**Background**

A small machine builder makes trimming machines to order, each for a single customer, about 12 a year. Its customers trim and rout thermoformed plastic and composite parts. They need a five-axis gantry machining centre with two spindles and two tables. It must cut two parts separately, or one wide part with both heads.

**Goals**

- Each table: at least 1,400 x 2,200 mm, carrying 8,000 N of fixture and work, spread out.
- Work 800 mm high, fixture included, passes under a raised tool.
- Tool travel relative to the work, per head: at least 3,600 mm across, 5,000 mm along and 800 mm vertical. Tilt 100 degrees and turn 360 degrees, each way.
- Feed: 30 m/min level, 15 m/min vertical.
- Spindles: at least 7.5 kW and 20,000 rpm.
- Seven tools for each head, changed automatically, each up to 5 kg.
- 500 N sideways at the tool tip.
- Repeatability of 0.1 mm over 300 mm.
- One table is loaded while the other part is cut, at least 2.5 m from the working tool. Loading height is 750 mm at most.

**Constraints**

- Floor space 7.5 m across by 9.5 m along, with all travel; clear height 4.6 m.
- At most 15,000 kg, without the electrical cabinet and chiller, which stand apart.
- Supply: 380 V three-phase, 31 kW; air at 6 bar; cooling water from the chiller.
- Tool holders to ISO 7388-1, size 30.
- Abrasive dust and chips, cut dry, every shift.
- An axis that runs away must be caught at its end, and the heads must not strike each other unprotected.
- The customer supplies the fence; its contacts and the stop button must brake every axis.

## Design

## What the work asks of the frame

Three cases govern. A loaded table is about 740 kg of table plus 800 kg of work, 1,540 kg in all. The tool sees 500 N sideways; 8.5 kW at 24,000 rpm is 3.4 N m, or 680 N at the edge of a 10 mm cutter, so that load is realistic. The third case is a runaway at full speed.

Loading at a distance settles the long travel. The tool line is at y = 5,020. With a table fully forward, its rear edge is at 2,064, so the operator's end is far from the cut.

## Which masses should move

| Choice | Taken | Alternative, and why it loses |
|---|---|---|
| Travel along | Fixed beam, two moving tables | A travelling gantry moves about 5 t. At the loaded table's 4.3 m/s2 it needs 21.5 kN instead of 6.6 kN, and both heads share one position |
| Long drives | Rack and pinion | A 40 mm screw, 6 m between bearings, whirls near 135 rpm on simple supports; 30 m/min at 20 mm lead needs 1,500 |
| Head | One-sided arm | A fork's second cheek faces the tool changer or lies across its path |
| Cables at the head | Through hollow reducers | An outside loop would sweep round the work with every turn |

The price is length: 5,700 mm of travel plus a 2,488 mm table makes 8,188 mm.

Both saddles share one pair of rails and one rack. Each ram travels 4,000 mm, from its tool changer 2,640 mm out to 1,360 mm past the machine's middle. The rams therefore stay at least 1,280 mm apart. The tables are 2,130 mm apart, so equal programs run in step without conflict.

## Beam, ram and table stiffness

The beam is a 365 x 400 mm box with 20 mm front and back and 15 mm top and bottom, I about 5.7 x 10^8 mm4. With both saddles, rams and heads (1.06 t) at mid-span, hinged at columns 4,510 mm apart, it sags 0.17 mm. A 500 N cut adds 0.008 mm.

The ram matters more. At full depth the tip is 1,715 mm below the lower carriages. With I about 9 x 10^7 mm4, 500 N bends it by F L^3 / 3EI = 0.045 mm, before any give in guides and head.

Each table rests by four 70 x 70 x 5 tubes on risers 1,065 mm apart. At 2,000 N a tube, spread over its length, it sinks about 0.1 mm. The stack of bed, guides, frame and deck comes to 650 mm.

## Driving the axes

- **X and Y:** a 9.55 N m servo, 10:1 reducer and 31.8 mm pinion radius give 2.8 kN continuously, against a 500 N cut. One pinion turn is 200 mm, so 35 m/min takes 1,750 rpm of the motor's 2,000.
- **Z:** the same torque on a 10 mm lead gives 5.4 kN. Ram and head weigh about 257 kg. An 80 mm air cylinder at 5 bar pulls 2,270 N, nine tenths of that. Without air, weight and cut together need 3.0 kN. The motor stands in line above the screw, since the height allows it, and has a brake.
- **C (turn):** with the tool level, 500 N x 0.245 m = 123 N m, against 225 rated.
- **B (tilt):** the same 123 N m plus about 10 for a 5 kg tool, against 178 rated.

C and B use 100:1 strain wave reducers whose cross roller bearings carry the head directly. Belts put their motors beside the hollow shafts.

At three times rated current, which the drives can give, they would put 267 N m on the pinions, 675 on C and 534 on B, where the reducers are named for 230, 345 and 178. Their current is therefore limited so that no reducer sees more than its named torque. That leaves X and Y 7.2 kN at most.

## Catching a runaway

On X, Y and Z, switches trip 3 mm past each end of travel. A loaded table then brakes in about 45 mm (285 J / 7.2 kN with its motor's rotor, and 6 for delay), within its 50 mm run-out. Unbraked, it brings ½ x 1,540 x 0.583² = 262 J to a 300 J buffer. A saddle brings about 90 J to a 110 J buffer. Each motor's rotor adds about 23 J (½ x 0.0014 kg m2 x 183²): the table comes within 5 % of its buffer's rating, too near for estimated masses to settle, and the saddle goes slightly over. Between the saddles, two bumper arms in separate lanes each carry such a buffer and strike the other saddle's dog at 1,214 mm between the rams.

## Making twelve a year

| Pieces | Material | Process, and what it asks |
|---|---|---|
| Beds, columns, beam, saddles, rams | S235 plate | Laser-cut, welded, stress relieved; mating faces milled afterwards, so they carry stock |
| Rail and rack seats | S235 bar | Sawn, welded on, milled in line with a 4 mm shoulder |
| Table frames; decks | S235 box section; 6061 | Sawn and welded, strips milled to one plane; decks routed in four panels |
| Head housings and lids | A356 | Sand-cast, 1.5 degree draft, then milled |
| Spindle carriers, ram foot plates | 6061 | Milled |
| Bearing and nut blocks | S235 | Milled and bored |
| Cable sleeves; tool forks | Acetal | Turned; laser-cut and bevelled |
| Changer discs and hubs | 6061 | Laser-cut; turned |
| Covers and console | S235 sheet | Laser-cut, some bent, welded |
| Sensor boards | FR4 | Printed circuit boards |

The head is cast because its motor tunnel is wider than the window that leads into it: a core forms it, a cutter can't reach it. The beds need a mill that takes 7,340 mm.

Guides, racks, screws, servos, reducers, spindles, cylinders, bellows and chains are bought.

## Tool change

A disc with eight forks stands outboard of each column and slides 165 mm to the spindle line. Seven forks hold tools; the eighth is free for the one in the spindle. The forks are bevelled to the holder's V groove.

## Lines through two turning joints

One bundle climbs the column, follows the beam, passes a chain to the saddle and another to the ram, and drops through C's 39 mm sleeve. It hangs free for 1.65 m, so 540 degrees makes 327 degrees a metre, against 360 allowed. The spindle's leads have 0.46 m free for 120 degrees: 261 a metre. They end at a terminal box and a hose manifold in the arm, so a spindle can be changed without disturbing the bundle.

## Building and servicing it

Level and tie the beds, then fit rails, racks and tables. Bolt on the columns, lift on the beam, square it, and ream and dowel the joints. Saddles follow, then rams built on the bench. A shim behind each ball nut is ground to the measured gap. Heads, changers, lines, bellows and console come last.

Sixteen covered hand holes open the cable route. A central pump oils the beam's and rams' guides; table carriages are greased by hand behind the bed end plates.

## Check against the brief

- **Table and load:** met; 1,600 x 2,488 mm, 8,000 N spread.
- **Work height:** met; 925 mm under a plumb tool reaching 105 mm from its gauge line.
- **Travel:** met; 4,000, 5,700 and 900 mm; tilt 120 and turn 540 degrees each way. Across, the thin case is a lowered head: the drawn-back tool changer's guard stands in the way of the last 300 mm, which leaves about 3,700 mm at any height and head angle.
- **Feed:** met by the drives; 35 and 20 m/min.
- **Spindles:** met; 8.5 kW, 24,000 rpm, size 30 holders.
- **Tools:** eight per head, met; 5 kg tools in acetal forks to be tested.
- **500 N at the tip:** met on drive torque; total deflection to be tested.
- **Repeatability:** to be tested.
- **Loading:** met; 2,711 mm from the nearest level tool, 650 mm high. The other table can still pass alongside, so the fence must separate them.
- **Separate work:** met in part. Independent programs must wait wherever the rams would come nearer than 1,280 mm. No cheap change cures this, so the buyer must say before release whether such waits are acceptable.
- **One wide part:** met; the tables run in step and span 3,730 mm, with a 530 mm gap.
- **Space:** met; 6,800 mm across, 8,294 along and 4,178 high, on the buffers.
- **Mass:** estimated at 14,500 kg; to be weighed.
- **Supply:** 380 V, air and cooling water met, by sockets and couplings in the plinths. Full spindles and half the servo power make 24.6 kW, about 29 kW at 85 % efficiency; to be tested. All motors at rated power would exceed 31 kW, so the controller must cap their total; no such cap is in the model yet.
- **Dust:** not met yet. Bellows cover the beam's guides but leave a 30 mm slot open underneath, a 30 mm slot along both sides of each bed stays open for the table's shoes, and the table racks have only felts. Before release the slots need brush or lip seals and these racks a cover, none of them drawn so far; then they are to be tested in dust.
- **Runaway:** missed on C and B, which have limits in the controller only, with no switch or stop. Before release both need limit switches and buffered stops, C's of a kind that lets its three full turns pass and acts between 540 degrees and the 594 (360 x 1.65 m) at which its lines reach their limit; their room, and what the blow does to the reducers, have to be worked out. Missed narrowly on X: an unbraked saddle brings about 113 J to a 110 J buffer. That Y's buffers hold a coasting table, 285 J to 300, isn't shown; with its drive still pushing, missed: 2.8 kN uses up the 15 J to spare in about 5 mm of squeeze. Before release X and Y, bumper arms included, need hydraulic shock absorbers instead, as thick enough polyurethane doesn't fit under the tables' shoes or behind the saddles. They are to be sized for the moving energy plus the drive's push, up to 7.2 kN, over their stroke, and then tested; they may cost Y some travel, but not X at its outer end, where the tool changer stands. None of this is in the model yet: it still has the present buffers on X and Y, bumper arms included, and no limit switches or stops on C and B. Z's buffers have no energy rating yet: a ram brings about 65 J (its own 14, the rotor's 31, the screw's 20), and its drive can push with 16 kN. Their size has to be worked out from that, then tested.
- **Heads apart:** met in distance; the bumpers meet with the rams 1,214 mm apart, where two level 105 mm tools pointing at each other still leave 724 mm. The blow itself stays open until the bumpers have their shock absorbers.
- **Stop circuit:** every drive brakes before its torque is removed; to be tested.

Other weak spots:

- A level tool comes no lower than 270 mm above the table, so low side cuts need a raised fixture.
- A plumb 105 mm tool stops 25 mm above the deck; skimming the deck needs a longer one.
- At the 7.2 kN that the drives allow, a loaded table stops only about 5 mm short of its buffer, so its 50 mm run-out has to be checked by trial.

design.py (build123d, millimetres) builds the pieces and their assembly, and ends with product, the parts list, where each made piece names the folder of its shop programs. Its other words: bodies: what moves as one, the first standing still; joins: how the copies of a body hold; joints: a tree, each at 0 in the pose drawn; stops: copies that meet at the end of a range; couples: gears, screws, belts and cables; cables: drawn only; order: each copy with the way it comes from, and how far; show: about six seconds of the product at work; beside: lies by the product; slings: cloth or cord fast to two bodies; carries: the load of its use; yearly: how many are made in a year; spec: the ratings, loads, sizes and flows of such a product; drives: what moves each axis; tools: tool points with their payload; tolerances: datums, sizes and fits that matter, by piece. Part 1 of 5:

FILE: design.py
"""Twin-head, twin-table five-axis gantry machining centre.

x runs along the beam, y along the beds from their front end, z up. The two stations are mirror
images: within a station, u is the distance outward from its own centre line.
"""
import math
from collections import defaultdict
from functools import cache

from build123d import *


# ---------------------------------------------------------------- sizes
X, Y, Z = Vector(1, 0, 0), Vector(0, 1, 0), Vector(0, 0, 1)
SIDES = (-1, 1)  # left station, right station
clearance = {3: 3.4, 4: 4.5, 5: 5.5, 6: 6.6, 8: 9, 10: 11, 12: 13.5, 16: 17.5, 20: 22}  # ISO 273, medium
pitch = {3: 0.5, 4: 0.7, 5: 0.8, 6: 1, 8: 1.25, 10: 1.5, 12: 1.75, 16: 2, 20: 2.5, 24: 3}
play = 0.05  # a side, between the moving parts of a bought unit
sheet_t, rib_t, gusset_t, wall_t = 2, 10, 15, 20
# Each weldment is stress relieved at 600 C; its mating faces and guide seats are milled, and its holes drilled, tapped and reamed, after that
milled_t, milled_heavy_t, weld_stock = 18, 23, 2  # from plate of 20 and 25
dowel_l, frame_dowel_d, ram_dowel_d = 40, 16, 8  # ISO 2338 m6, in H7 holes that are reamed through both pieces once the axes are square
hand_hole, hand_cover, hand_screw_in = (200, 140), (260, 200), 15  # in the backs of plinths, columns and beam

x_travel, y_travel, z_travel, c_swing, b_swing = 4000, 5700, 900, 540, 120
# A limit switch trips switch_gap past each end of travel, and the axis has its run-out to brake in before it meets the buffer.
# From full speed, with 10 ms of delay, a loaded table needs 45, a saddle 22 and a ram 8.
switch_gap, x_run_out, y_run_out, z_run_out = 3, 30, 50, 10
x_overtravel, y_overtravel, z_overtravel = (switch_gap + run_out for run_out in (x_run_out, y_run_out, z_run_out))
table_y = {-1: 825, 1: 6465}
ram_x = 830
ram_z = {-1: 2022, 1: 2060}  # foot of each ram
ram_z_top = 2220
z_ends = (ram_z_top - z_travel - z_overtravel, ram_z_top + z_overtravel)

rail_pitch, slide_rail_pitch = 80, 60  # of the screw holes: sizes 30 and 35, size 20
# Ball rails: width, height, screw, counterbore depth, pitch; carriages: length, width, height, hole spacing along and across, thread, its depth
rail_35, carriage_35 = (34, 29, 8, 12, rail_pitch), (112, 100, 48, 62, 82, 10, 18)  # HGW35
rail_30, carriage_30 = (28, 26, 8, 12, rail_pitch), (98, 60, 45, 40, 40, 8, 10)  # HGH30
rail_20, carriage_20 = (20, 17.5, 5, 8.5, slide_rail_pitch), (77, 44, 30, 36, 32, 5, 6)  # HGH20
seat_w, seat_h, shoulder_h, seat_l, short_seat_l = 60, 26, 4, 2400, 1440
# Rack and pinion, module 2 helical, drawn to their pitch line and pitch circle
rack_l, short_rack_l, rack_w, rack_back, rack_line, rack_pitch, rack_seat_w = 2000, 250, 24, 10, -12, 125, 30
pinion_lead, pinion_w, pinion_out = 200, 22, 29  # mm a turn; width; distance from the reducer's face
pinion_r = pinion_lead / (2 * math.pi)
felt_d, oiler_stem = 30, 35  # a felt wipes oil onto each rack
oiler_rise = pinion_r - felt_d / 2  # over the pinion's axis
cartridge_socket = 10  # the oil cartridge seats on the end of the stem
planet_ratio, planet_l, planet_bolts = 10, 160, (75, 45)
# Servos: flange, length, pilot, bolt offset, screw, shaft diameter, shaft length
feed_servo, z_servo = (130, 220, 110, 51.3, 8, 22, 58), (130, 255, 110, 51.3, 8, 22, 58)
c_servo, b_servo = (80, 175, 70, 31.8, 6, 19, 35), (60, 158, 50, 24.7, 5, 14, 30)
tube_corner = 1.5  # outside radius of a box section, in walls
x_buffer, y_buffer, z_buffer = (50, 50, 10), (70, 70, 12), (40, 30, 8)  # diameter, length, stud
x_buffer_l, y_buffer_l, z_buffer_l = x_buffer[1], y_buffer[1], z_buffer[1]
y_stop_angle, x_stop_angle, rod_angle = (100, 65, 10, 70), (60, 60, 10, 50), (120, 80, 12, 80)  # legs, wall, length
chain_wall, tongue_l, tongue_screw, tongue_bolts = 1.5, 50, 30, 22

# Beds
bed_x, bed_w, bed_l, bed_h = 1065, 1000, 7340, 500
bed_u = bed_w / 2
pad_t, pad_l, foot_h, foot_w, foot_reach, foot_pitch, foot_count = 12, 180, 165, 220, 133, 890, 9
foot_ys = [foot_w / 2 + i * foot_pitch for i in range(foot_count)]
plinth_feet = (6, 7)  # these two end flush with the outer wall
anchor_in, anchor_y = 53, 50  # the M20 anchors and M24 jack screws belong to the foundation, and are left out
floor_t, deck_t, deck_z, lip_z = 15, 20, 350, 420
floor_z = foot_h + floor_t
rib_h = deck_z - deck_t - floor_z
end_t, end_z, end_sink_d = 6, 125, 13.5
end_screws = [(u, z) for u in (-440, 440) for z in (floor_z + 30, floor_z + 125)]
cover_t, cover_lip, cover_screw_u = 3, 50, 380
stand_pitch, stand_count = 906, 9  # bolted in once the seats are milled and the rails laid
stand_ys = [bed_l / 2 + (i - stand_count // 2) * stand_pitch for i in range(stand_count)]
cover_screw_ys = stand_ys[::2]
stand_w, stand_root, stand_tip, stand_lug_h, stand_bolts = 140, 45, 25, 60, [(-45, 35), (45, 35)]
y_rail_u, y_rail_l = 390, 3600
y_rack_z, y_rack_seat_h, y_rack_start = 404, 21, bed_l - 3 * rack_l
# The table's chain lies on its side on the deck, and glides between guide bars
y_chain_u, y_chain_w, y_chain_d, y_chain_bend, y_chain_end, y_chain_run = -205, 40, 35, 100, 3640, 3020
y_fixed_u, y_moving_u = y_chain_u - y_chain_bend, y_chain_u + y_chain_bend
guide_l, guide_t, guide_play, guide_y = 3160, 6, 4, 3700
y_chain_bolts = (-12, 12)
bed_duct_y, bed_duct_z, bed_duct_d, deck_hole = 5900, 255, 70, (160, 260)
y_buffer_u, y_buffer_h, striker_w, striker_l, striker_bolts, dog_l = 300, 37, 70, 100, (-30, 30), 110
tie_ys, tie_w, tie_h, tie_z, tie_plate_w, tie_plate_z = (555, 3225, 6785), 160, 80, 40, 300, 35
tie_bolts = [(y, z) for y in (-120, 120) for z in (65, 135)]
tie_l = 2 * (bed_x - bed_u - gusset_t)

# Tables
table_w, table_l, table_z = 1600, 2488, 650
y_home = (bed_l - y_travel) / 2
y_carriage_y, shoe_l, shoe_in, riser_u, riser_w, riser_h = 580, 1280, 265, 510, 45, 100
shoe_z = deck_z + seat_h + carriage_35[2]
riser_z = shoe_z + milled_t
frame_z, frame_tube, frame_wall = riser_z + riser_h, 70, 5
cross_ys, frame_bolt_u = (-945, -315, 315, 945), riser_u + riser_w / 2
strip_w, strip_t, strip_us = 40, 19.5, (-780, -480, -160, 160, 480, 780)
strip_z = frame_z + frame_tube
top_t = table_z - strip_z - strip_t  # the deck gets its last skim from the machine's own spindle
panel_pitch = table_l / 4
panel_ys = [(i - 1.5) * panel_pitch for i in range(4)]
panel_screw_y, groove_w, groove_depth = 285, 4, 2
groove_ys = [(i - 2.5) * panel_pitch / 6 for i in range(6)]
fixing_holes = [(x, y) for x in range(-700, 701, 200) for y in (-207, 0, 207)]  # M10 fixture grid
drive_u = -(riser_u + riser_w)
drive_y, drive_z = 680, y_rack_z + rack_line - pinion_r
box_y0, box_y1, box_z0, box_z1, box_depth = 557, 1057, 255, 505, 405
riser_l, drive_bolts = 2100, [(y, z) for y in (590, 1020) for z in (462, 488)]
box_screw_zs, y_switch, drive_duct, y_oiler = (290, 470), (590, 285), (790, 431), (775, drive_z + oiler_rise)

# Plinths and columns (u from the machine's centre)
col_u, col_w, col_y, col_t = 2085, 340, 5545, 15
col_mid_u, col_mid_y = col_u + col_w / 2, col_y + col_w / 2
plinth_y0, plinth_y1, plinth_z, plinth_foot_t = 5350, 6400, 370, 25
flange_u, flange_over, flange_z0, flange_z1 = bed_x + bed_u + milled_heavy_t, 115, 50, 418
plinth_u = flange_u + milled_t
flange_bolt_ys = (plinth_y0 - 78, plinth_y1 + 78)
flange_bolts, flange_dowels = [(y, z) for y in flange_bolt_ys for z in (100, 200, 300)], [(y, 380) for y in flange_bolt_ys]
plinth_foot_us, plinth_foot_w, plinth_foot_out, plinth_jack, small_gusset_l = (1710, 2320), 200, 65, (35, 36), 45
plinth_seams = (5630, 6040)
# Sockets stand in the plinth's inner cell; the hoses have couplings of their own, low in the outer one
socket_u, socket_zs, earth_at, trunk_z = 1722, (170, 235, 300), (1945, 95), 200
union_us, union_z = [col_mid_u + 32 * (i - 3.5) for i in range(8)], 122
plinth_hand_holes, column_hand_holes = [(1945, 240), (col_mid_u, 240)], [(col_mid_u, 1200), (col_mid_u, 1950)]
socket_screws = [(u, z) for u in (-65, 65) for z in (-16, 16)]  # Han 24B
boot_z, heel_y, gusset_l, gusset_h = 765, 6130, 170, 260
stub_u, stub_z, stub_l, stub_plate, stub_bolt = 2340, 640, 400, 120, 46
knee_l, knee_h, knee_inset = 675, 667, 20
cap_u0, cap_u1, cap_y0, cap_y1 = 1390, 2460, 5497, 5935
cap_bolts = [(u, y) for u in (1500, 1950, col_mid_u, 2415) for y in (5521, 5911)]  # eight M20 a side
cap_dowels = [(1725, 5521), (2335, 5911)]
duct_d = 100

# Beam
beam_l, beam_y0, beam_y1, beam_z0, beam_z1, beam_top_t = 6500, 5520, 5885, 2250, 2650, 15  # behind the bellows
beam_rib_xs = [i * 600 for i in range(-5, 6)]
beam_hand_holes = [(u, 2450) for u in (330, 1010, 1620, 2240)]
col_z = beam_z0 - 2 * milled_heavy_t
x_rail_zs, x_rail_l = (2300, 2600), 3120
x_drive_z, x_rack_seat_h = 2445, 44  # the pinion's end runs 2 clear of the seat
x_rack_z = x_drive_z + pinion_r - rack_line
x_reach = 2640
stop_z, buffer_y = 2381, 5485  # the beam's two end stops
bellows_w, bellows_y, bellows_depth, bellows_z0, bellows_z1 = 6800, 5380, 110, 2222, 2720
bellows_h, bellows_z = bellows_z1 - bellows_z0, (bellows_z0 + bellows_z1) / 2
pleat_depth, pleat_open, fabric_t, frame_t, band_pitch = 38, 0.85, 1, 8, 350  # a pleat opens to this share of its cloth
bellows_guide, bellows_guide_y, hanger_t, hanger_folds = (40, 60, 5, 3390), 5494, 1.5, 6  # an angle on the beam carries every sixth fold
outrigger_bolts = [(3200, z) for z in (2370, 2430)]
x_chain_y, x_chain_w, x_chain_d, x_chain_r, x_chain_loop, x_chain_end = 5580, 80, 70, 205, 1160, 560
beam_slot_u, hood_u, hood_l = 450, 440, 230
hood_screws = [(hood_u + du, 5696) for du in (-80, 80)]
railing_xs, railing_w, railing_tube, railing_z0, railing_mid_z, railing_z1 = (-1385, 0, 1385), 1310, 40, 2450, 2765, 3090
railing_posts = (-(railing_w - railing_tube) / 2, 0, (railing_w - railing_tube) / 2)
railing_foot_w, railing_foot_h, railing_foot_t, railing_foot_bolt = 110, 170, 8, (38, 55)
peg_z = 2905
junction_at, junction_size, junction_screw = (-385, 5702), (230, 270, 130), 147

# Saddles (u from the ram's centre line)
saddle_w, saddle_z0, saddle_z1 = 800, 2250, 2690
saddle_back = beam_y0 - seat_h - carriage_35[2]
saddle_y = saddle_back - milled_heavy_t
x_carriage_u = x_drive_u = 330
# Each saddle has a bumper arm, in a lane of its own, that trips the other's switch and then strikes its dog
dog_t, dog_depth, bumper_w, bumper_wall, bumper_zs = 25, 58, 50, 4, {-1: stop_z, 1: 2440}
dog_reach, bumper_y = dog_t / 2 + x_buffer_l, saddle_back + dog_depth - bumper_w / 2
saddle_gap = 2 * x_reach - x_travel  # the controller keeps the rams so far apart
saddle_touch = saddle_gap - 2 * x_overtravel
bumper_l = saddle_touch - dog_t / 2 - rib_t - dog_reach
x_switch = (dog_reach + x_run_out, beam_y0 - x_stop_angle[1] - switch_gap, stop_z + 15)
pair_switch_u, pair_switch_y = -dog_reach - 2 * x_run_out, bumper_y - bumper_w / 2 - switch_gap
saddle_frame_zs = (2370, 2570)
# Oil: one distributor under the X motor, one in the tower; the holes are for their lines
distributor_size, distributor_screw, outlet_pitch, outlet_l = (110, 20, 18), 47, 16, 8
x_distributor, z_distributor, x_oil_zs, z_oil_z, nut_oil_u, floor_oil_u = (230, 2286), (0, 2900), (2575, 2327), 2580, 85, -135
cheek_u, web_y, tower_y, tower_z0, tower_z1, tower_knee = 160, 5320, 5630, 2735, 3255, (5480, 3085)
tower_screws = {"top": (5360, 5440), "rear": (2780, 2930)}
z_pad_z0, z_pad_z1, z_pad_in, z_pad_out, z_pad_t = 2340, 2820, 65, 172, 24.5
z_pad_screws, z_pad_dowels = (2370, 2460, 2550, 2795), (2415, 2745)
z_carriage_zs = (2390, 2770)
nut_z, nut_block_h, nut_block_w = 2715, 56, 124
nut_block_bolts = [(u, nut_z + z) for u in (-40, 40) for z in (14, 42)]
shim_t, shim_seat = 5, (nut_block_w + 16, nut_block_h + 16, 10.5)
z_switch_zs = (nut_z - z_buffer_l - z_run_out, nut_z + nut_block_h + z_buffer_l + z_run_out)
cylinder_u, cylinder_y, cylinder_z, cylinder_w, cylinder_l, cylinder_bolt = 224, 5100, 2660, 93, 1105, 36  # ISO 15552, bore 80
z_chain_u, z_chain_y, z_chain_w, z_chain_d, z_chain_r, z_chain_top = -246, 5065, 80, 45, 228, 4056
bracket_h, bracket_t, saddle_bracket_z, ram_bracket_z = 100, 3, 2840, 1485
trunk_bend, x_chain_z = 62, beam_z1 + 2 * x_chain_r - x_chain_d / 2  # where the bundle enters the tower
motor_duct, cheek_duct_d = (5380, 2600), 64
# The lines that go on to the ram: diameter, and place in the bundle across and along the Z chain's width
ram_lines = {"spindle": (14, (0, 3)), "sensors": (5, (11, -8.5)), "water in": (8, (-12.5, -2)), "water out": (8, (-12.5, 8)), "release": (6, (12, -1)),
             "nozzle": (6, (12, 7)), "seal": (4, (11, 14)), "B": (8, (0, 16)), "C": (9, (0, -9.5)), "Z": (12, (0, -21))}
cable_clamp, cable_clamp_screw = (50, 100, 16), 42
board_w, board_h, board_t, board_z, board_gap = 110, 80, 1.6, 3120, 8
board_holes = [(x, y) for x in (-50, 50) for y in (-35, 35)]
board_inlet, board_sensor_plugs = (0, 24), [(x, -24) for x in (-33, -11, 11, 33)]

# Rams (origin on the C axis, at the ram's foot)
ram_y, ram_w, ram_l, ram_t, ram_top_t = 5020, 280, 1680, 6, 15
ram_u = ram_w / 2
ram_step, foot_relief = 3, 1  # the rails' seats are milled so deep into the back; the walls stop short of the milled foot
ram_back = ram_u + ram_step - wall_t
ram_rib_zs = (578, 1150)
upper_panel, lower_panel, side_panel = (180, 980, 1165), (180, 455, 252), (120, 465, 288)  # width, height, centre
panel_lap = 22
z_rail_u, z_rail_l, z_rail_z = 100, 1440, 820
screw_y, screw_d, screw_lead, journal_d, ball_nut_d = 205, 32, 10, 25, 50
block_h, block_w, block_ear, block_reach, block_bolt_u, block_bolt_zs, cap_bolt = 45, 70, 30, 70, 50, (11, 34), 24
bearing_d, bearing_w, shoulder_d = 52, 15, 44  # 7205 and 6205
bearing_nip, foot_spacer = 0.1, (51, 3.2, 14.5)  # the 7205 pair stands proud, for its cap to clamp; tube, wall and length under the 6205
bearing_seat = 2 * bearing_w - bearing_nip
upper_block_z = nut_z + nut_block_h + z_buffer_l - z_ends[0]
lower_block_z = nut_z - z_buffer_l - z_ends[1]
z_buffer_y, coupling_z, coupling_l = 62, 1585, 70
z_motor_z, z_motor_seat, z_pilot_d = ram_l - weld_stock, (136, 154, 6.5), z_servo[2] + 2 * play
hood_front, hood_lean, hood_rear, hood_h = -10, 30, 275, 265
hood_screw_ys = (40, 230)
ram_duct_y, z_bellows_z, z_bellows_depth, z_pleat_depth = 60, 30, 162, 22
rod_z, rod_bolts = 370, [(y, z) for y in (58, 102) for z in (315, 340)]
rod_thread, rod_float, ball_seat_d, ball_seat_h = 45, 0.2, 36, 10  # the rod pulls on a spherical washer, its shoulder clear of the bracket
fitting_y, fitting_zs, valve_z, valve_h = 85, (122, 180), 632, 135
foot_plate_w, foot_plate_t, foot_bar_w = 290, 35, 39
foot_bolt_us = (-114, 114)
foot_bolts, foot_dowels = [(u, y) for u in foot_bolt_us for y in (-110, -5, 100)], [(u, 48) for u in foot_bolt_us]
c_motor_y, c_bridge_z, c_bridge_t, post_d, post_bore = -88, 87, 8, 15, 7
c_posts = [(u, c_motor_y + y) for u in (-78, 78) for y in (-28, 28)]
# Strain wave reducers: flange, its thickness, case, its length, output, spigot, shaft, bore, shaft's end, bolt circle, screw, output circle, its screws
c_wave = (170, 18, 136, 62, 128, 60, 56, 46, 91, 156, 6, 90, 6)  # size 40
b_wave = (142, 15, 112, 55, 106, 50, 46, 36, 104, 128, 5, 84, 4)  # size 32
wave_ratio, wave_proud = 100, 5
big_pulley_d, small_pulley_d, pulley_w, belt_w, belt_t = 72, 60, 22, 15, 2.5  # 5 mm pitch; teeth left out
pulley_web, pulley_over = 4, 7  # the large pulleys are screwed to the ends of the hollow shafts, and stand so far over them
collar_t = 3
belt_take_up = 2  # each motor plate slides so far to tension its belt

# Heads (origin on the C axis at the ram's foot, the arm toward -y)
head_w, neck_d, neck_z, head_z1, head_z0, head_nose, head_nose_r = 180, 140, -40, -78, -172, 90, 36
b_z, arm_y0, arm_y1, lid_depth, lid_bevel = -400, -105, -215, 40, 12
cast_wall, lid_wall, draft = 8, 5, 1.5
b_motor_z, partition_y, partition_t, b_plate_t, head_window_d = -125, -185, 10, 6, 108
b_plate_bolts = [(x, z) for x in (-57, 57) for z in (-20, 20)]
lid_bolts = [(x, z) for x in (-66, 66) for z in (-225, -305)]
spindle_d, spindle_cap_d, gauge_z, tool_l = 120, 150, -140, 105
carrier_w, carrier_h, carrier_back, carrier_bolt_x, carrier_bolt_z = 156, 84, -85, 69, 24
nozzle_at, nozzle_duct_y, head_fitting, weep_y = (-56, -68), -69, (-92, -130), -170
spindle_boss_y = -64  # its leads and hoses come potted in a boss, which also clocks it in the carrier
# They loop through the lid to two junctions in the arm, where the ram's lines end: electrics on -x, hoses on +x
arm_box, arm_box_y, arm_box_z, arm_box_screw, port_depth, loop_y, loop_z = (76, 66, 42), -160, -277, 20, 8, -236, -195
# Diameter, place in the B sleeve (x, z) and port (x, y) of each; then the ports of the ram's lines
spindle_tails = {"U": (5.5, (-7, 6.5), (-16, -184)), "V": (5.5, (-10.5, 1), (-28, -177)), "W": (5.5, (-5, 0.5), (-16, -171)), "earth": (5.5, (-9.5, -5), (-28, -164)),
                 "sensors": (5, (-4, -8), (-16, -158)), "water in": (8, (8.5, 3), (29, -180)), "water out": (8, (7.5, -5.5), (30, -164)),
                 "release": (6, (0.5, -1.5), (14, -166)), "nozzle": (6, (0, 8), (14, -182)), "seal": (4, (1.5, -10.5), (14, -151))}
arm_ports = {"spindle": (-46, -145), "sensors": (-24, -136), "water in": (48, -136), "water out": (48, -152), "release": (16, -136), "nozzle": (32, -136), "seal": (48, -168)}

# Carousels (u from the machine's centre)
carousel_u, carousel_y, tool_r, tool_count, guard_d, guard_h, guard_window = 2825, 5185, 185, 8, 480, 139, 26
carousel_stroke = carousel_y - ram_y
arm_tube, arm_wall, arm_z, arm_y, track_u, track_y0 = 60, 5, 1235, 5600, 2990, 5050
mount_t, mount_z0, mount_z1, mount_w, brace_run = 12, 790, 1290, 280, 320
mount_bolts = [(y, z) for y in (5680, 5790) for z in (830, 1250)]
slide_rail_y, slide_rail_l, slide_y, slide_t = 5230, 300, 5300, 12
slide_u = track_u - arm_tube / 2 - carriage_20[2] - gusset_t
slide_z, slide_w, slide_l = 1172, 160, 168
index_bolt, guard_bolts = 46, [(u, y) for u in (-30, 30) for y in (-62, 62)]
pusher_z, pusher_y, pusher_lug_y = 1288, 5400, 5335
arm_duct_d, track_duct_d, track_ducts = 36, 14, (5125, 5420, arm_y + 7)  # for the index motor's cable and the pusher's two ports
disc_z, disc_t, disc_d, hub_d, hub_h, hub_circle, index_shaft_d = 1077, 8, 290, 90, 50, 68, 22
index_key, index_shoulder_d, end_washer = (6, 2.5), 30, (40, 6)  # DIN 6885: width, and how far it stands out
fork_t, fork_land, fork_r, fork_bolt, fork_nub = 6, 3.5, 132, 12, 0.6
groove_d, groove_root, groove_z, groove_flank = 44.3, 3.75, 11.1, 30  # ISO 7388-1 size 30: the V groove in a holder's flange
empty_pocket = 135  # takes the tool that is in the spindle

# Console (x from its centre line)
console_x, console_t = 2660, 3
base_w, base_y0, base_y1, base_t, wedge_h = 480, 450, 950, 15, 48
post_w, post_y = 340, 610
post_back = [(795, base_t), (850, 785), (1010, 1070)]
desk_w, desk_y, desk_z, desk_angle, desk_l, desk_depth = 430, 530, 905, 39, 585, 52
pane_w, pane_h, pane_t, pane_at = 295, 256, 14, (184, 444)
pane_screws = [(x, y) for x in (-138, 138) for y in (-118, 118)]
pane_window = (254, 214)
button_y, side_socket, side_socket_screw = -85, (790, 704), 14

# Materials and colours
STEEL, ALU, ACETAL, CAST = "mild steel S235", "aluminium 6061-T6", "acetal (POM)", "aluminium A356"
GREY, WHITE, ORANGE, YELLOW, DARK, BLACK = (f"{c} paint" for c in ("#cfcfcf", "#f0f0f0", "#e56a1e", "#e3bf1c", "#38383a", "#111111"))


# ---------------------------------------------------------------- features, used inside BuildPart
CUT = Mode.SUBTRACT
ON_BASE = (Align.CENTER, Align.CENTER, Align.MIN)
SIDE_VIEW = Plane.YZ  # sketch (y, z), extruded along +x
FRONT_VIEW = Plane(origin=(0, 0, 0), x_dir=X, z_dir=-Y)  # sketch (x, z), extruded along -y


def both(size):
    return (-size, size)


def grid(xs, ys):
    return [(x, y) for x in xs for y in ys]


def polar(r, angle):
    return (r * math.cos(math.radians(angle)), r * math.sin(math.radians(angle)))


def ring(d, count, start=0):
    return [polar(d / 2, start + 360 * i / count) for i in range(count)]


def spaced(length, step):
    """Places at even steps, centred on a length."""
    return [step * (i + 0.5) - length / 2 for i in range(round(length / step))]


def rect(x0, x1, y0, y1, r=0):
    return [(x0, y0, r), (x1, y0, r), (x1, y1, r), (x0, y1, r)]


def centred(w, h, r=0, at=(0, 0)):
    return rect(at[0] - w / 2, at[0] + w / 2, at[1] - h / 2, at[1] + h / 2, r)


def octagon(w, corner):
    a, b = w / 2, w / 2 - corner
    return [(a, -b), (a, b), (b, a), (-b, a), (-a, b), (-a, -b), (-b, -a), (b, -a)]


def mirrored(half):
    """A whole outline from its right half, drawn upward."""
    return [*half, *[(-p[0], *p[1:]) for p in half[::-1]]]


def web(length, height, toe=8):
    """A gusset with blunt tips."""
    return [(0, 0), (length, 0), (length, toe), (toe, height), (0, height)]


def folded(line, t, r):
    """The section of a bent sheet about its centre line, with inside radius r."""
    points, flanks = [Vector(*p) for p in line], {1: [], -1: []}
    ways = [(b - a).normalized() for a, b in zip(points, points[1:])]
    for p, before, after in zip(points, [ways[0], *ways], [*ways, ways[-1]]):
        left = (Z.cross(before) + Z.cross(after)) / (1 + before.dot(after))
        turn = before.cross(after).Z
        for side, flank in flanks.items():
            corner = p + left * (side * t / 2)
            flank.append((corner.X, corner.Y, 0 if abs(turn) < 1e-9 else r if turn * side > 0 else r + t))
    return flanks[-1] + flanks[1][::-1]


def outline(corners, plane=Plane.XY):
    """A sketch through corners (x, y) or (x, y, radius)."""
    area = sum(a[0] * b[1] - b[0] * a[1] for a, b in zip(corners, [*corners[1:], corners[0]]))
    corners = corners if area > 0 else corners[::-1]
    with BuildSketch(plane) as sketch:
        Polygon(*[c[:2] for c in corners], align=None)
        for x, y, r in (c for c in corners if len(c) > 2 and c[2]):
            fillet(sketch.vertices().sort_by_distance((x, y, 0))[0], r)
    return sketch.sketch


def prism(corners, z0, z1, plane=Plane.XY, mode=Mode.ADD):
    extrude(outline(corners, plane.offset(z0)), amount=z1 - z0, dir=plane.z_dir, mode=mode)


def plate(corners, t):
    prism(corners, -t / 2, t / 2)


def window(corners):
    prism(corners, -100, 100, mode=CUT)


def block(x0, x1, y0, y1, z0, z1, mode=Mode.ADD):
    with Locations(((x0 + x1) / 2, (y0 + y1) / 2, z0)):
        Box(x1 - x0, y1 - y0, z1 - z0, align=ON_BASE, mode=mode)


def rods(d, starts, way, length, mode=Mode.ADD):
    with Locations(*[Location(Plane(origin=start, z_dir=way)) for start in starts]):
        Cylinder(d / 2, length, align=ON_BASE, mode=mode)


def holes(d, starts, way, depth):
    rods(d, starts, way, depth, CUT)


def discs(d, z0, z1, at=((0, 0),), mode=Mode.ADD):
    rods(d, [(x, y, z0) for x, y in at], Z, z1 - z0, mode)


def bores(d, z0, z1, at=((0, 0),)):
    discs(d, z0, z1, at, CUT)


def pierce(d, at):
    """Holes right through, along z. At a screw's own diameter they are threads."""
    bores(d, -200, 200, at)


def slots(d, at, travel):
    """Slots along y, in which screws can shift by travel either way."""
    for point in at:
        window(centred(d, d + 2 * travel, d / 2 - 0.25, point))


def blind_threads(d, starts, way, depth):
    holes(d, starts, way, depth)
    holes(d - pitch[d], starts, way, depth + 2 * pitch[d])


def blind_fits(d, starts, way, depth):
    """Reamed holes that end in the drill's point."""
    holes(d, starts, way, depth)
    with Locations(*[Location(Plane(origin=Vector(start) + way * depth, z_dir=way)) for start in starts]):
        Cone(d / 2 - 0.1, 0, 0.3 * d, align=ON_BASE, mode=CUT)


def turned(profile, mode=Mode.ADD):
    """A body about z, from corners (radius, z)."""
    revolve(outline(profile, FRONT_VIEW), Axis.Z, mode=mode)


def tube(w, h, wall, length, mitres=(0, 0)):
    """Box section along x from 0, w across y; the ends lean toward +y by their mitres."""
    prism(centred(w, h, tube_corner * wall), -w, length + w, SIDE_VIEW)
    prism(centred(w - 2 * wall, h - 2 * wall, (tube_corner - 1) * wall), -w, length + w, SIDE_VIEW, CUT)
    start, end = (w * math.tan(math.radians(m)) for m in mitres)
    prism([(-start, -w), (length - end, -w), (length + end, w), (start, w)], -h, h, mode=Mode.INTERSECT)


def angle_bar(w, h, wall, length):
    plate([(0, 0), (w, 0), (w, wall), (wall, wall), (wall, h), (0, h)], length)


def female(d, starts, way, depth, fine=None):
    return [{"male": False, "d": d, "pitch": fine or pitch[d], "from": list(s), "to": list(Vector(s) + way * depth)} for s in starts]


def male(d, start, way, length, fine=None):
    return [{**female(d, [start], way, length, fine)[0], "male": True}]


def at_z(points, z):
    return [(x, y, z) for x, y in points]


pieces = {}


def made(name, finish=GREY, material=STEEL):
    """Enters a piece that the shop makes in the parts list."""
    def enter(make):
        pieces[name] = {"folder": make.__name__.removeprefix("make_"), "material": material, "finish": finish}
        return cache(make)
    return enter


def bought(name, sold_as, grams, finish="steel", **more):
    """Enters a bought piece in the parts list."""
    def enter(make):
        pieces[name] = {"bought": sold_as, "grams": grams, "finish": finish, **more}
        return cache(make)
    return enter


# ---------------------------------------------------------------- standard parts
# Cap screws are of class 12.9. All screws go in with medium thread locker.
SCREWS = {"Screw": "ISO4762", "Button screw": "ISO7380", "Countersunk screw": "ISO10642", "Set screw": "ISO4026"}
head_d = {3: 5.5, 4: 7, 5: 8.5, 6: 10, 8: 13, 10: 16, 12: 18, 16: 24, 20: 30}


@cache
def make_screw(d, length, kind="Screw"):
    with BuildPart() as p:
        discs(d, -length, 0)
        if kind == "Screw":
            discs(head_d[d], 0, d)
        elif kind == "Button screw":
            turned([(0, 0), (0.95 * d, 0), (0.86 * d, 0.22 * d), (0.38 * d, 0.55 * d), (0, 0.55 * d)])
        elif kind == "Countersunk screw":
            turned([(0, 0), (0, -1.11 * d), (1.11 * d, 0)])
    return p.part


@cache
def make_thin_nut(d):
    with BuildPart() as p:
        prism(ring(head_d[d] / math.cos(math.radians(30)), 6), 0, d / 2)
        pierce(d, [(0, 0)])
    return p.part


@cache
def make_dowel(d):
    with BuildPart() as p:
        discs(d, 0, dowel_l)
        chamfer(p.edges().filter_by(GeomType.CIRCLE), d / 10)
    return p.part


washer_t = 1.6


@cache
def make_washer():
    with BuildPart() as p:
        discs(16, 0, washer_t)
        pierce(8.4, [(0, 0)])
    return p.part


pieces.update({"Rod nut": {"bought": "ISO4035 M20x1.5"}, "Switch nut": {"bought": "ISO4035 M12x1"}, "Pusher nut": {"bought": "ISO4035 M10x1.25"},
               "Washer": {"bought": "ISO7089 M8"}, "Frame dowel": {"bought": f"ISO2338 {frame_dowel_d}x{dowel_l}"}, "Ram dowel": {"bought": f"ISO2338 {ram_dowel_d}x{dowel_l}"}})


# ---------------------------------------------------------------- guides, racks and buffers
GUIDE_35, GUIDE_30, GUIDE_20 = (f"linear ball guide {size}, rail and carriage" for size in ("HGW35", "HGH30", "HGH20"))
RACK_SET = "helical rack and pinion set, module 2, 30 teeth"


def rail_section(size, grow=0):
    w, h = size[0] / 2 + grow, size[1]
    return mirrored([(w, 0), (w, 0.35 * h), (0.8 * w, 0.45 * h), (0.8 * w, 0.65 * h), (w, 0.75 * h + -grow), (w, h + grow)])


def rail(size, length):
    _, h, screw, sunk, step = size
    at = grid(spaced(length, step), [0])
    with BuildPart() as p:
        prism(rail_section(size), -length / 2, length / 2, SIDE_VIEW)
        pierce(clearance[screw], at)
        bores(head_d[screw] + 1, h - sunk, h, at)
    return p.part


def carriage_holes(size):
    return grid(both(size[3] / 2), both(size[4] / 2))


def carriage_threads(size):
    return female(size[5], at_z(carriage_holes(size), size[2]), -Z, size[6])


def carriage(size, rail_size):
    length, w, h, _, _, screw, depth = size
    with BuildPart() as p:
        block(-0.36 * length, 0.36 * length, -w / 2, w / 2, h / 6, h)
        block(-length / 2, length / 2, -rail_size[0], rail_size[0], h / 6, h - 2)  # end caps with wipers
        prism(rail_section(rail_size, play), -length, length, SIDE_VIEW, CUT)
        bores(screw, h - depth, h, carriage_holes(size))
    return p.part


@bought("Y rail", GUIDE_35, 22000)
def make_y_rail():
    return rail(rail_35, y_rail_l)


@bought("X rail", GUIDE_35, 19000)
def make_x_rail():
    return rail(rail_35, x_rail_l)


@bought("Z rail", GUIDE_30, 6400)
def make_z_rail():
    return rail(rail_30, z_rail_l)


@bought("Slide rail", GUIDE_20, 700)
def make_slide_rail():
    return rail(rail_20, slide_rail_l)


@bought("Carriage", GUIDE_35, 1560, threads=carriage_threads(carriage_35))
def make_carriage():
    return carriage(carriage_35, rail_35)


@bought("Z carriage", GUIDE_30, 880, threads=carriage_threads(carriage_30))
def make_z_carriage():
    return carriage(carriage_30, rail_30)


@bought("Slide carriage", GUIDE_20, 300, threads=carriage_threads(carriage_20))
def make_slide_carriage():
    return carriage(carriage_20, rail_20)


def rack(length):
    at = grid(spaced(length, rack_pitch), [0])
    with BuildPart() as p:
        block(-length / 2, length / 2, rack_line + play, rack_back, 0, rack_w)
        pierce(clearance[6], at)
        bores(11, rack_w - 7, rack_w, at)
    return p.part


@bought("Rack", RACK_SET, 8100, "blackened steel")
def make_rack():
    return rack(rack_l)


@bought("Short rack", RACK_SET, 1010, "blackened steel")
def make_short_rack():
    return rack(short_rack_l)


@bought("Pinion", RACK_SET, 460)
def make_pinion():
    with BuildPart() as p:
        discs(2 * pinion_r, -pinion_out - pinion_w, -pinion_out)
        pierce(24.96, [(0, 0)])  # shrunk on the reducer's shaft, and keyed
        block(0, 15.8, -4.02, 4.02, -pinion_out - pinion_w, -pinion_out, CUT)
    return p.part


def buffer(size):
    d, length, stud = size
    with BuildPart() as p:
        turned([(0, -12), (stud / 2, -12), (stud / 2, 0), (d / 2, 0), (d / 2, length, 4), (0, length)])
    return p.part


@bought("Buffer", "polyurethane buffer 40 x 30 with M8 stud", 60, "black rubber", material="TPU", threads=male(z_buffer[2], (0, 0, 0), -Z, 12))
def make_buffer():
    return buffer(z_buffer)


@bought("X buffer", "cellular polyurethane buffer 50 x 50 with M10 stud, 110 J", 110, "black rubber", material="TPU", threads=male(x_buffer[2], (0, 0, 0), -Z, 12))
def make_x_buffer():
    return buffer(x_buffer)


@bought("Y buffer", "cellular polyurethane buffer 70 x 70 with M12 stud, 300 J", 260, "black rubber", material="TPU", threads=male(y_buffer[2], (0, 0, 0), -Z, 12))
def make_y_buffer():
    return buffer(y_buffer)


@bought("Felt oiler", "felt oiler for racks, on a hollow M12 x 1 stem", 55, "#d8d0b8 felt", threads=male(12, (0, 0, -pinion_out), Z, pinion_out + oiler_stem, 1))
def make_felt_oiler():
    with BuildPart() as p:
        discs(felt_d, -pinion_out - pinion_w, -pinion_out)
        discs(12, -pinion_out, oiler_stem)
    return p.part


@bought("Oil cartridge", "automatic oil cartridge 60 ml, M12 x 1", 120, "white plastic", threads=female(12, [(0, 0, 0)], Z, cartridge_socket, 1))
def make_oil_cartridge():
    with BuildPart() as p:
        turned([(0, 0), (10, 0), (10, 10), (22, 20), (22, 70, 4), (0, 70)])
        bores(12, 0, cartridge_socket)
    return p.part


outlet_xs = spaced(5 * outlet_pitch, outlet_pitch)
outlet_y = distributor_size[1] / 2 + outlet_l


@bought("Distributor", "single-line oil distributor, five metering valves for 4 mm lines, a port at each end", 150, "aluminium")
def make_distributor():
    length, w, t = distributor_size
    with BuildPart() as p:
        block(*both(length / 2), *both(w / 2), 0, t)
        rods(10, [(x, 0, t / 2) for x in outlet_xs], Y, outlet_y)
        pierce(clearance[5], grid(both(distributor_screw), [0]))
    return p.part


switch_l = 70


@bought("Limit switch", "inductive proximity switch M12, 24 V PNP NC, 4 mm", 35, "nickel", threads=male(12, (0, 0, 0), Z, switch_l, 1))
def make_limit_switch():
    with BuildPart() as p:
        discs(12, 0, switch_l)  # senses at z = 0
    return p.part


# ---------------------------------------------------------------- servos and planetary reducers
servo_flange_t = 12


def servo_bolts(size):
    return grid(both(size[3]), both(size[3]))


def servo_plug(size):
    """Where the hybrid cable enters the keyed plug, from the motor's rear."""
    return (size[0] * 0.62, 0, size[1] * 0.78)


def servo_case(size):
    w, length, pilot, bolt, screw, shaft, _ = size
    with BuildPart() as p:
        prism(centred(w, w, w / 16), 0, servo_flange_t)
        notch = bolt - head_d[screw] / 2 - 1
        arm = [(notch, -w / 2), (notch, -notch, 3), (w / 2, -notch), (w / 2, notch), (notch, notch, 3), (notch, w / 2)]
        prism(mirrored(arm), servo_flange_t, 0.84 * length)
        turned([(0, 0.84 * length), (0.44 * w, 0.84 * length), (0.44 * w, length, w / 12), (0, length)])  # encoder cap
        discs(pilot, -w / 26, 0)
        block(w / 2, 0.74 * w, -0.14 * w, 0.14 * w, 0.56 * length, 0.78 * length)  # plug
        pierce(clearance[screw], servo_bolts(size))
        bores(shaft + 2 * play, -w, 0.8 * length)
        bores(w / 2 + 1, 0.15 * length - 1, 0.6 * length + 1)
    return p.part


keys = {14: (5, 2), 19: (6, 2.5)}  # DIN 6885, by shaft: width, and how far it stands out; clamped shafts are plain


def servo_rotor(size):
    w, length, _, _, _, shaft, out = size
    with BuildPart() as p:
        discs(shaft, -out, 0.8 * length - play)
        if shaft in keys:
            block(-shaft / 2 - keys[shaft][1], 0, *both(keys[shaft][0] / 2), 2 - out, 22 - out)
        discs(w / 2, 0.15 * length, 0.6 * length)
    return p.part


FEED_SERVO = "AC servo motor 2 kW 400 V, 9.55 N m, 2000 rpm, absolute encoder"
Z_SERVO = "AC servo motor 2 kW 400 V, 9.55 N m, 2000 rpm, absolute encoder, 24 V brake"
C_SERVO = "AC servo motor 750 W 400 V, 2.39 N m, 3000 rpm, absolute encoder, 24 V brake"
B_SERVO = "AC servo motor 600 W 400 V, 1.91 N m, 3000 rpm, absolute encoder, 24 V brake"


@bought("Feed motor", FEED_SERVO, 7800, WHITE)
def make_feed_motor():
    return servo_case(feed_servo)


@bought("Feed rotor", FEED_SERVO, 2900)
def make_feed_rotor():
    return servo_rotor(feed_servo)


@bought("Z motor", Z_SERVO, 9400, DARK)
def make_z_motor():
    return servo_case(z_servo)


@bought("Z rotor", Z_SERVO, 3300)
def make_z_rotor():
    return servo_rotor(z_servo)


@bought("C motor", C_SERVO, 2600, DARK)
def make_c_motor():
    return servo_case(c_servo)


@bought("C rotor", C_SERVO, 900)
def make_c_rotor():
    return servo_rotor(c_servo)


@bought("B motor", B_SERVO, 1500, DARK)
def make_b_motor():
    return servo_case(b_servo)


@bought("B rotor", B_SERVO, 450)
def make_b_rotor():
    return servo_rotor(b_servo)


PLANETARY = "planetary gearbox 10:1, size 115, 3 arcmin, 230 N m"
planet_flange_t, clamp_x, clamp_seat, planet_clamp_z = 14, 18, 8, 130
planet_holes = grid(both(planet_bolts[0]), both(planet_bolts[1]))


def clamp_slit(z, z0, z1, relief_z):
    """A slit through one side of a hub, and the M6 screw that draws it shut."""
    block(0, 40, -1, 1, z0, z1, CUT)
    block(0, 40, -40, 40, relief_z - 0.75, relief_z + 0.75, CUT)
    holes(6, [(clamp_x, 0, z)], -Y, 40)
    holes(clearance[6], [(clamp_x, 0, z)], Y, 40)
    holes(11, [(clamp_x, clamp_seat, z)], Y, 40)


@bought("Gearbox", PLANETARY, 5600, WHITE, threads=female(8, at_z(servo_bolts(feed_servo), planet_l), -Z, 18))
def make_gearbox():
    with BuildPart() as p:
        prism(centred(170, 120, 8), 0, planet_flange_t)
        discs(110, -8, planet_l)
        prism(centred(130, 130, 10), planet_l - 50, planet_l)
        pierce(clearance[8], planet_holes)
        bores(40 + 2 * play, -8, 100)
        bores(62, 100, planet_l)
        bores(feed_servo[2] + 2 * play, planet_l - 7, planet_l)
        bores(8, planet_l - 18, planet_l, servo_bolts(feed_servo))
        holes(14, [(clamp_x, 0, planet_clamp_z)], Y, 70)  # reaches the clamp screw
    return p.part


@bought("Gearbox output", PLANETARY, 490)
def make_gearbox_output():
    with BuildPart() as p:
        discs(25, -pinion_out - pinion_w, -pinion_out)
        block(0, 15.5, -4, 4, 1 - pinion_out - pinion_w, -1 - pinion_out)  # key, DIN 6885 8 x 7
        discs(32, -pinion_out, -8)
        discs(40, -8, 20)
    return p.part


@bought("Gearbox input", PLANETARY, 1150, threads=female(6, [(clamp_x, -1, planet_clamp_z)], -Y, 16))
def make_gearbox_input():
    with BuildPart() as p:
        discs(40, 20 + play, 101)
        discs(54, 100 + play, 140)
        bores(feed_servo[5], 101, 140)
        clamp_slit(planet_clamp_z, 120, 140, 120)
    return p.part


# ---------------------------------------------------------------- bellows and cable chains
def bellows_section(h, depth, inset):
    return [(depth, inset - h / 2), (inset, inset - h / 2), (inset, h / 2 - inset), (depth, h / 2 - inset)]


def folds(extended, fold=pleat_depth):
    return math.ceil(extended / (2 * fold * pleat_open))


def pleats(length, count, fold):
    """Crests and valleys as (x, inset)."""
    return [(length * i / (2 * count), fold * (i % 2)) for i in range(2 * count + 1)]


def bellows(length, h, depth, count, fold):
    """Pleats along x, round three sides; the front is at y = 0."""
    sections = [outline(bellows_section(h, depth, inset) + bellows_section(h, depth, inset + fabric_t)[::-1], SIDE_VIEW.offset(x)) for x, inset in pleats(length, count, fold)]
    with BuildPart() as p:
        loft(sections, ruled=True)
    return p.part


cloth_h, cloth_depth, cloth_y = bellows_h - 4, bellows_depth - 2, bellows_y + 2


def beam_bellows(length, count):
    """Its plastic frames hook over the guide on the beam's top, and bear on the beam's face at the bottom."""
    top, inset = cloth_h / 2 - fabric_t / 2, pleat_depth + 4
    leg_y, leg_z, toe_y, toe_z = bellows_guide_y - cloth_y, beam_z1 + bellows_guide[1] - bellows_z, beam_y0 - cloth_y - 0.5, beam_z0 + 2 - bellows_z
    behind = leg_y + bellows_guide[2] + 0.5
    toe = [(cloth_depth - 60, -top), (cloth_depth - 54, 8 - top), (cloth_depth, 8 - top), (cloth_depth, toe_z), (toe_y, toe_z), (toe_y, inset - top)]
    hook = [(leg_y - 0.5, top - inset), (leg_y - 0.5, leg_z), (behind, leg_z), (behind, leg_z - 16), (behind + 8, leg_z - 16), (behind + 8, top)]
    hanger = [(fabric_t / 2, -top), *toe, (inset, inset - top), (inset, top - inset), *hook, (fabric_t / 2, top)]
    cloth = bellows(length, cloth_h, cloth_depth, count, pleat_depth)
    with BuildPart() as frame:
        prism(hanger, *both(hanger_t / 2), SIDE_VIEW)
    with BuildPart() as p:
        with Locations(*[(length * i / count, 0) for i in range(hanger_folds, count - 1, hanger_folds)]):
            add(frame)
        add(cloth)
    return p.part


def bands(length, count, first):
    """The binding over the joints between lengths of pleats, sewn to a tape that lies in the folds underneath."""
    strap = bellows_section(cloth_h, cloth_depth, -0.2) + bellows_section(cloth_h, cloth_depth, -1.4)[::-1]
    tape = [[(x, inset - cloth_h / 2 - gap) for x, inset in pleats(length, count, pleat_depth)] for gap in (0.6, 1.8)]
    with BuildPart() as p:
        prism(tape[0] + tape[1][::-1], 2 - cloth_depth, 52 - cloth_depth, FRONT_VIEW)
        for x in range(first, int(length) - 200, band_pitch):
            crest = round(x / length * count) * length / count
            prism(strap, crest - 6, crest + 6, SIDE_VIEW)
    return p.part


outer_bellows_l = bellows_w / 2 - ram_x - saddle_w / 2 - 2 * frame_t
middle_bellows_l = 2 * (ram_x - saddle_w / 2 - frame_t)
outer_folds = folds(outer_bellows_l + ram_x + x_reach + x_overtravel - saddle_touch)
middle_folds = folds(middle_bellows_l + 2 * (x_reach + x_overtravel - ram_x))
BELLOWS = dict(finish="#0d0d0d fabric", material="fabric")
BANDS = dict(finish="#c8c8c8 fabric", material="fabric")


@bought("Outer bellows", "pleated way cover, coated fabric on sliding frames, 4450 extended", 4200, **BELLOWS)
def make_outer_bellows():
    return beam_bellows(outer_bellows_l, outer_folds)


@bought("Middle bellows", "pleated way cover, coated fabric on sliding frames, 4550 extended", 4300, **BELLOWS)
def make_middle_bellows():
    return beam_bellows(middle_bellows_l, middle_folds)


@bought("Left bands", "way cover binding on a pleated tape, left", 200, **BANDS)
def make_left_bands():
    return bands(outer_bellows_l, outer_folds, 330)


@bought("Right bands", "way cover binding on a pleated tape, right", 220, **BANDS)
def make_right_bands():
    return bands(outer_bellows_l, outer_folds, 195)


@bought("Middle bands", "way cover binding on a pleated tape, middle", 160, **BANDS)
def make_middle_bands():
    return bands(middle_bellows_l, middle_folds, 125)


z_bellows_top = z_pad_z0 - ram_t


def ram_bellows(side):
    room = z_bellows_top - z_bellows_z
    return bellows(room - ram_z[side], ram_w, z_bellows_depth - 2, folds(room - z_ends[0], z_pleat_depth), z_pleat_depth)


@bought("Left ram bellows", "pleated way cover, coated fabric, 1000 extended, left", 380, **BELLOWS)
def make_left_ram_bellows():
    return ram_bellows(-1)


@bought("Right ram bellows", "pleated way cover, coated fabric, 1000 extended, right", 380, **BELLOWS)
def make_right_ram_bellows():
    return ram_bellows(1)


def chain(w, depth, r, runs, tongues=()):
    """A closed cable carrier: its loop about the origin, both runs along +x. Tongues: the y of each end's fixing strip."""
    def loop(outer, inner):
        with BuildSketch() as sketch:
            with BuildLine():
                Polyline((0, outer), (runs[0], outer), (runs[0], inner), (0, inner))
                ThreePointArc((0, inner), (-inner, 0), (0, -inner))
                Polyline((0, -inner), (runs[1], -inner), (runs[1], -outer), (0, -outer))
                ThreePointArc((0, -outer), (-outer, 0), (0, outer))
            make_face()
        return sketch.sketch
    with BuildPart() as p:
        extrude(loop(r, r - depth), amount=w / 2, both=True)
        extrude(loop(r - chain_wall, r - depth + chain_wall), amount=w / 2 - chain_wall, both=True, mode=CUT)
        for run, y in zip(runs, tongues):
            block(run, run + tongue_l, y, y + chain_wall, -w / 2, w / 2)
            holes(clearance[5], [(run + tongue_screw, y, z) for z in both(tongue_bolts)], Y, chain_wall)
    return p.part


CHAIN = dict(finish="#1c1c1c plastic", material="PA6-GF30", flexible=True)
y_bracket_z = shoe_z - deck_z - y_chain_w / 2  # the moving end's bracket reaches up over the table's tab


def y_chain_loop(side):
    return (table_y[side] + tongue_l / 2 + y_chain_end - y_chain_run) / 2


def y_chain(side):
    """Lies on its side: a tongue under the fixed end, a bracket on the moving one."""
    moving, fixed = table_y[side] + tongue_l / 2 - y_chain_loop(side), y_chain_end - y_chain_loop(side)
    ends = ((fixed + tongue_l / 2, side * y_chain_bend), (moving - tongue_l / 2, -side * y_chain_bend))
    with BuildPart() as p:
        add(chain(y_chain_w, y_chain_d, y_chain_bend + y_chain_d / 2, (moving, fixed)[::-side]))
        prism(centred(tongue_l, y_chain_d, at=ends[0]), -y_chain_w / 2, chain_wall - y_chain_w / 2)
        prism(centred(tongue_l, bracket_t, at=(ends[1][0], ends[1][1] - side * (y_chain_d - bracket_t) / 2)), y_chain_w / 2, y_bracket_z)
        prism(centred(tongue_l, y_chain_d, at=ends[1]), y_bracket_z, y_bracket_z + bracket_t)
        for (x, y), z in zip(ends, (-y_chain_w / 2, y_bracket_z)):
            bores(clearance[5], z, z + bracket_t, [(x + along, y) for along in y_chain_bolts])
    return p.part


def z_chain_loop(side):
    return z_chain_top - z_chain_r + (ram_z[side] - ram_z[-side]) / 4

def z_chain(side):
    ends = (ram_z[side] + ram_bracket_z, saddle_bracket_z)
    return chain(z_chain_w, z_chain_d, z_chain_r, [z_chain_loop(side) - z - tongue_screw for z in ends], (z_chain_r - chain_wall, z_chain_d - z_chain_r - chain_wall))


@bought("Left Y chain", "closed cable chain 32 x 37, R 100, with side glide pads and end brackets, left", 2300, **CHAIN)
def make_left_y_chain():
    return y_chain(-1)


@bought("Right Y chain", "closed cable chain 32 x 37, R 100, with side glide pads and end brackets, right", 2300, **CHAIN)
def make_right_y_chain():
    return y_chain(1)


x_chain_tip = cheek_u + wall_t / 2 + 2 + tongue_l  # where the carrier ends beside the tower


@bought("X chain", "closed cable chain 67 x 77, R 170", 1900, **CHAIN)
def make_x_chain():
    return chain(x_chain_w, x_chain_d, x_chain_r, (x_chain_loop - x_chain_tip, ram_x + x_chain_loop - x_chain_end), (x_chain_r - chain_wall, -x_chain_r))


@bought("Left Z chain", "closed cable chain 42 x 77, R 205, left", 1050, **CHAIN)
def make_left_z_chain():
    return z_chain(-1)


@bought("Right Z chain", "closed cable chain 42 x 77, R 205, right", 1050, **CHAIN)
def make_right_z_chain():
    return z_chain(1)


@bought("Cable clamp", "split cable clamp with rubber inserts for ten lines", 75, "black plastic", material="PA6",
        threads=female(5, [(0, z, cable_clamp[2] / 2) for z in both(cable_clamp_screw)], -Z, cable_clamp[2]))
def make_cable_clamp():
    with BuildPart() as p:
        plate(centred(*cable_clamp[:2], 6), cable_clamp[2])
        pierce(5, grid([0], both(cable_clamp_screw)))
        for d, (across, along) in ram_lines.values():
            pierce(d + 0.2, [(-across, -along)])
    return p.part


# ---------------------------------------------------------------- ball screw, bearings and balance cylinder
BALL_SCREW = "ground ball screw 32 x 10, C3, with DIN 69051 flange nut"
screw_top = upper_block_z + block_h + bearing_nip  # top of the locating bearings
screw_foot = lower_block_z - block_h + bearing_seat  # top of the floating bearing
nut_flange_d, nut_flats = 80, 62
nut_bolts = [polar(65 / 2, middle + angle) for middle in (0, 180) for angle in (-45, 0, 45)]  # DIN 69051-5, drilling pattern 1


@bought("Ball screw", BALL_SCREW, 7000, threads=male(journal_d, (0, 0, screw_top + 25), -Z, 25, 1.5))
def make_ball_screw():
    with BuildPart() as p:
        discs(journal_d, lower_block_z - 33, screw_top + 25)
        discs(journal_d + 0.01, screw_foot - bearing_w, screw_foot)  # m5 seat of the 6205
        discs(screw_d, screw_foot, screw_top - 2 * bearing_w)  # the ball track is left out
        discs(z_servo[5], screw_top, coupling_z + 30)
    return p.part


@bought("Ball nut", BALL_SCREW, 950)
def make_ball_nut():
    with BuildPart() as p:
        discs(nut_flange_d, 0, 12)
        prism(centred(2 * nut_flange_d, nut_flats), 0, 12, mode=Mode.INTERSECT)
        discs(ball_nut_d - 0.03, -70, 0)
        pierce(screw_d + 2 * play, [(0, 0)])
        pierce(clearance[8], nut_bolts)
    return p.part


def bearing_ring(outer):
    with BuildPart() as p:
        discs(bearing_d if outer else 33.6, 0, bearing_w)
        bores(33.6 + 2 * play if outer else journal_d, 0, bearing_w)
    return p.part


THRUST_BEARING = "angular contact ball bearing 7205 BE-2RS, 25 x 52 x 15, greased for life"
FOOT_BEARING = "deep groove ball bearing 6205-2RS, 25 x 52 x 15, greased for life"


@bought("Thrust outer ring", THRUST_BEARING, 90)
def make_thrust_outer_ring():
    return bearing_ring(True)


@bought("Thrust inner ring", THRUST_BEARING, 45)
def make_thrust_inner_ring():
    return bearing_ring(False)


@bought("Foot outer ring", FOOT_BEARING, 85)
def make_foot_outer_ring():
    return bearing_ring(True)


@bought("Foot inner ring", FOOT_BEARING, 45)
def make_foot_inner_ring():
    return bearing_ring(False)


@bought("Locknut", "precision locknut M25 x 1.5", 70, "blackened steel", threads=female(journal_d, [(0, 0, 0)], Z, 18, 1.5))
def make_locknut():
    with BuildPart() as p:
        discs(33, 0, 8)
        discs(38, 8, 18)
        pierce(journal_d, [(0, 0)])
        for x in both(19):
            block(x - 2, x + 2, -2.5, 2.5, 8, 18, CUT)
    return p.part


coupling_screws = (10, coupling_l - 10)


@bought("Coupling", "metal bellows coupling 22/22, 60 N m", 420, "aluminium", threads=female(6, [(clamp_x, -1, z) for z in coupling_screws], -Y, 16))
def make_coupling():
    with BuildPart() as p:
        discs(54, 0, 26)
        discs(44, 26, coupling_l - 26)
        discs(54, coupling_l - 26, coupling_l)
        pierce(z_servo[5], [(0, 0)])
        clamp_slit(coupling_screws[0], 0, 20, 20)
        clamp_slit(coupling_screws[1], coupling_l - 20, coupling_l, coupling_l - 20)
    return p.part


CYLINDER = f"air cylinder ISO 15552, 80 x 975, 6 bar, rod thread lengthened to {rod_thread}"
cylinder_bolts = grid(both(cylinder_bolt), both(cylinder_bolt))


@bought("Balance cylinder", CYLINDER, 8200, "aluminium", threads=female(10, at_z(cylinder_bolts, 0), Z, 18))
def make_balance_cylinder():
    a, b, c = cylinder_w / 2, cylinder_w / 2 - 22, cylinder_w / 2 - 6
    lobes = [(b, -a), (a, -a, 8), (a, -b), (c, 4 - b), (c, b - 4), (a, b), (a, a, 8), (b, a), (b - 4, c)]
    with BuildPart() as p:
        prism(mirrored([(b - 4, -c), *lobes]), 0, cylinder_l)
        for z in (0, cylinder_l - 40):
            prism(centred(cylinder_w, cylinder_w, 8), z, z + 40)
        discs(45, -30, 0)
        bores(25 + 2 * play, -30, cylinder_l - 40)
        bores(10, 0, 18, cylinder_bolts)
    return p.part


@bought("Balance rod", CYLINDER, 4200, "chrome", threads=male(20, (0, 0, -rod_thread), Z, rod_thread, 1.5))
def make_balance_rod():
    with BuildPart() as p:
        discs(25, 0, 1060)
        discs(20, -rod_thread, 0)
    return p.part


@bought("Spherical washer", "spherical washer with conical seat, DIN 6319 C and D for M20, hardened and greased", 55, "blackened steel")
def make_spherical_washer():  # washer and seat are drawn as one
    with BuildPart() as p:
        discs(ball_seat_d, 0, ball_seat_h)
        pierce(21, [(0, 0)])
    return p.part


@bought("Regulator", "miniature air regulator G1/8, panel mount M12", 60, "black plastic", threads=male(12, (0, 0, 0), -Z, 14, 1))
def make_regulator():
    with BuildPart() as p:
        turned([(0, -14), (6, -14), (6, 0), (18, 0), (18, 24, 4), (0, 24)])
    return p.part


@bought("Fitting", "screw-in push-in fitting, 6 mm, M12 x 1", 25, "white plastic", threads=male(12, (0, 0, 0), -Z, 14, 1))
def make_fitting():
    with BuildPart() as p:
        turned([(0, -14), (6, -14), (6, 0), (12, 0), (12, 8), (10, 8), (10, 26, 3), (0, 26)])
    return p.part


# ---------------------------------------------------------------- strain wave reducers and belts
def wave_face(size):
    return size[1] + wave_proud


def wave_bolts(size):
    return ring(size[9], 8, 22.5)


def output_bolts(size):
    return ring(size[11], size[12], 180 / size[12])


def pulley_bolts(size):
    return ring((size[6] + size[7]) / 2, 4, 45)


def collar_bolts(size):
    return ring((size[5] + size[7] - 2) / 2, 2, 90)


def output_threads(size):
    return female(8, at_z(output_bolts(size), wave_face(size)), -Z, 18) + female(3, at_z(collar_bolts(size), wave_face(size) + 3), -Z, 8)


def generator_threads(size):
    return female(3, at_z(pulley_bolts(size), -size[8]), Z, 10)


def wave_case(size):
    """Circular spline, cross roller bearing's outer ring and seals; the flange bears on z = 0."""
    flange, t, case, length, output, _, shaft, _, _, _, screw, _, _ = size
    with BuildPart() as p:
        discs(flange, 0, t)
        discs(case - 0.14, -length, 0)
        bores(output + 2 * play, -10, t)
        pierce(shaft + 2 * play, [(0, 0)])
        pierce(clearance[screw], wave_bolts(size))
        bores(head_d[screw] + 1, t - screw - 1, t, wave_bolts(size))
    return p.part


def wave_output(size):
    """Flexspline with the bearing's inner ring."""
    with BuildPart() as p:
        discs(size[4], -10 + play, wave_face(size))
        discs(size[5] - 0.03, 0, wave_face(size) + 3)
        pierce(size[7] - 2, [(0, 0)])
        turned([(0, wave_face(size) + 3), (size[7] / 2 - 0.5, wave_face(size) + 3), (0, wave_face(size) + 3.5 - size[7] / 2)], CUT)  # lead-in
        bores(8, wave_face(size) - 18, wave_face(size), output_bolts(size))
        bores(3, wave_face(size) - 5, wave_face(size) + 3, collar_bolts(size))
    return p.part


def wave_generator(size):
    with BuildPart() as p:
        discs(size[6], -size[8], -10)
        pierce(size[7], [(0, 0)])
        bores(3, -size[8], 10 - size[8], pulley_bolts(size))
    return p.part


C_WAVE = "hollow strain wave reducer size 40, 100:1, 345 N m, with cross roller bearing and seals"
B_WAVE = "hollow strain wave reducer size 32, 100:1, 178 N m, with cross roller bearing and seals"


@bought("C reducer", C_WAVE, 5700)
def make_c_reducer():
    return wave_case(c_wave)


@bought("C output", C_WAVE, 2500, threads=output_threads(c_wave))
def make_c_output():
    return wave_output(c_wave)


@bought("C wave generator", C_WAVE, 550, threads=generator_threads(c_wave))
def make_c_wave_generator():
    return wave_generator(c_wave)
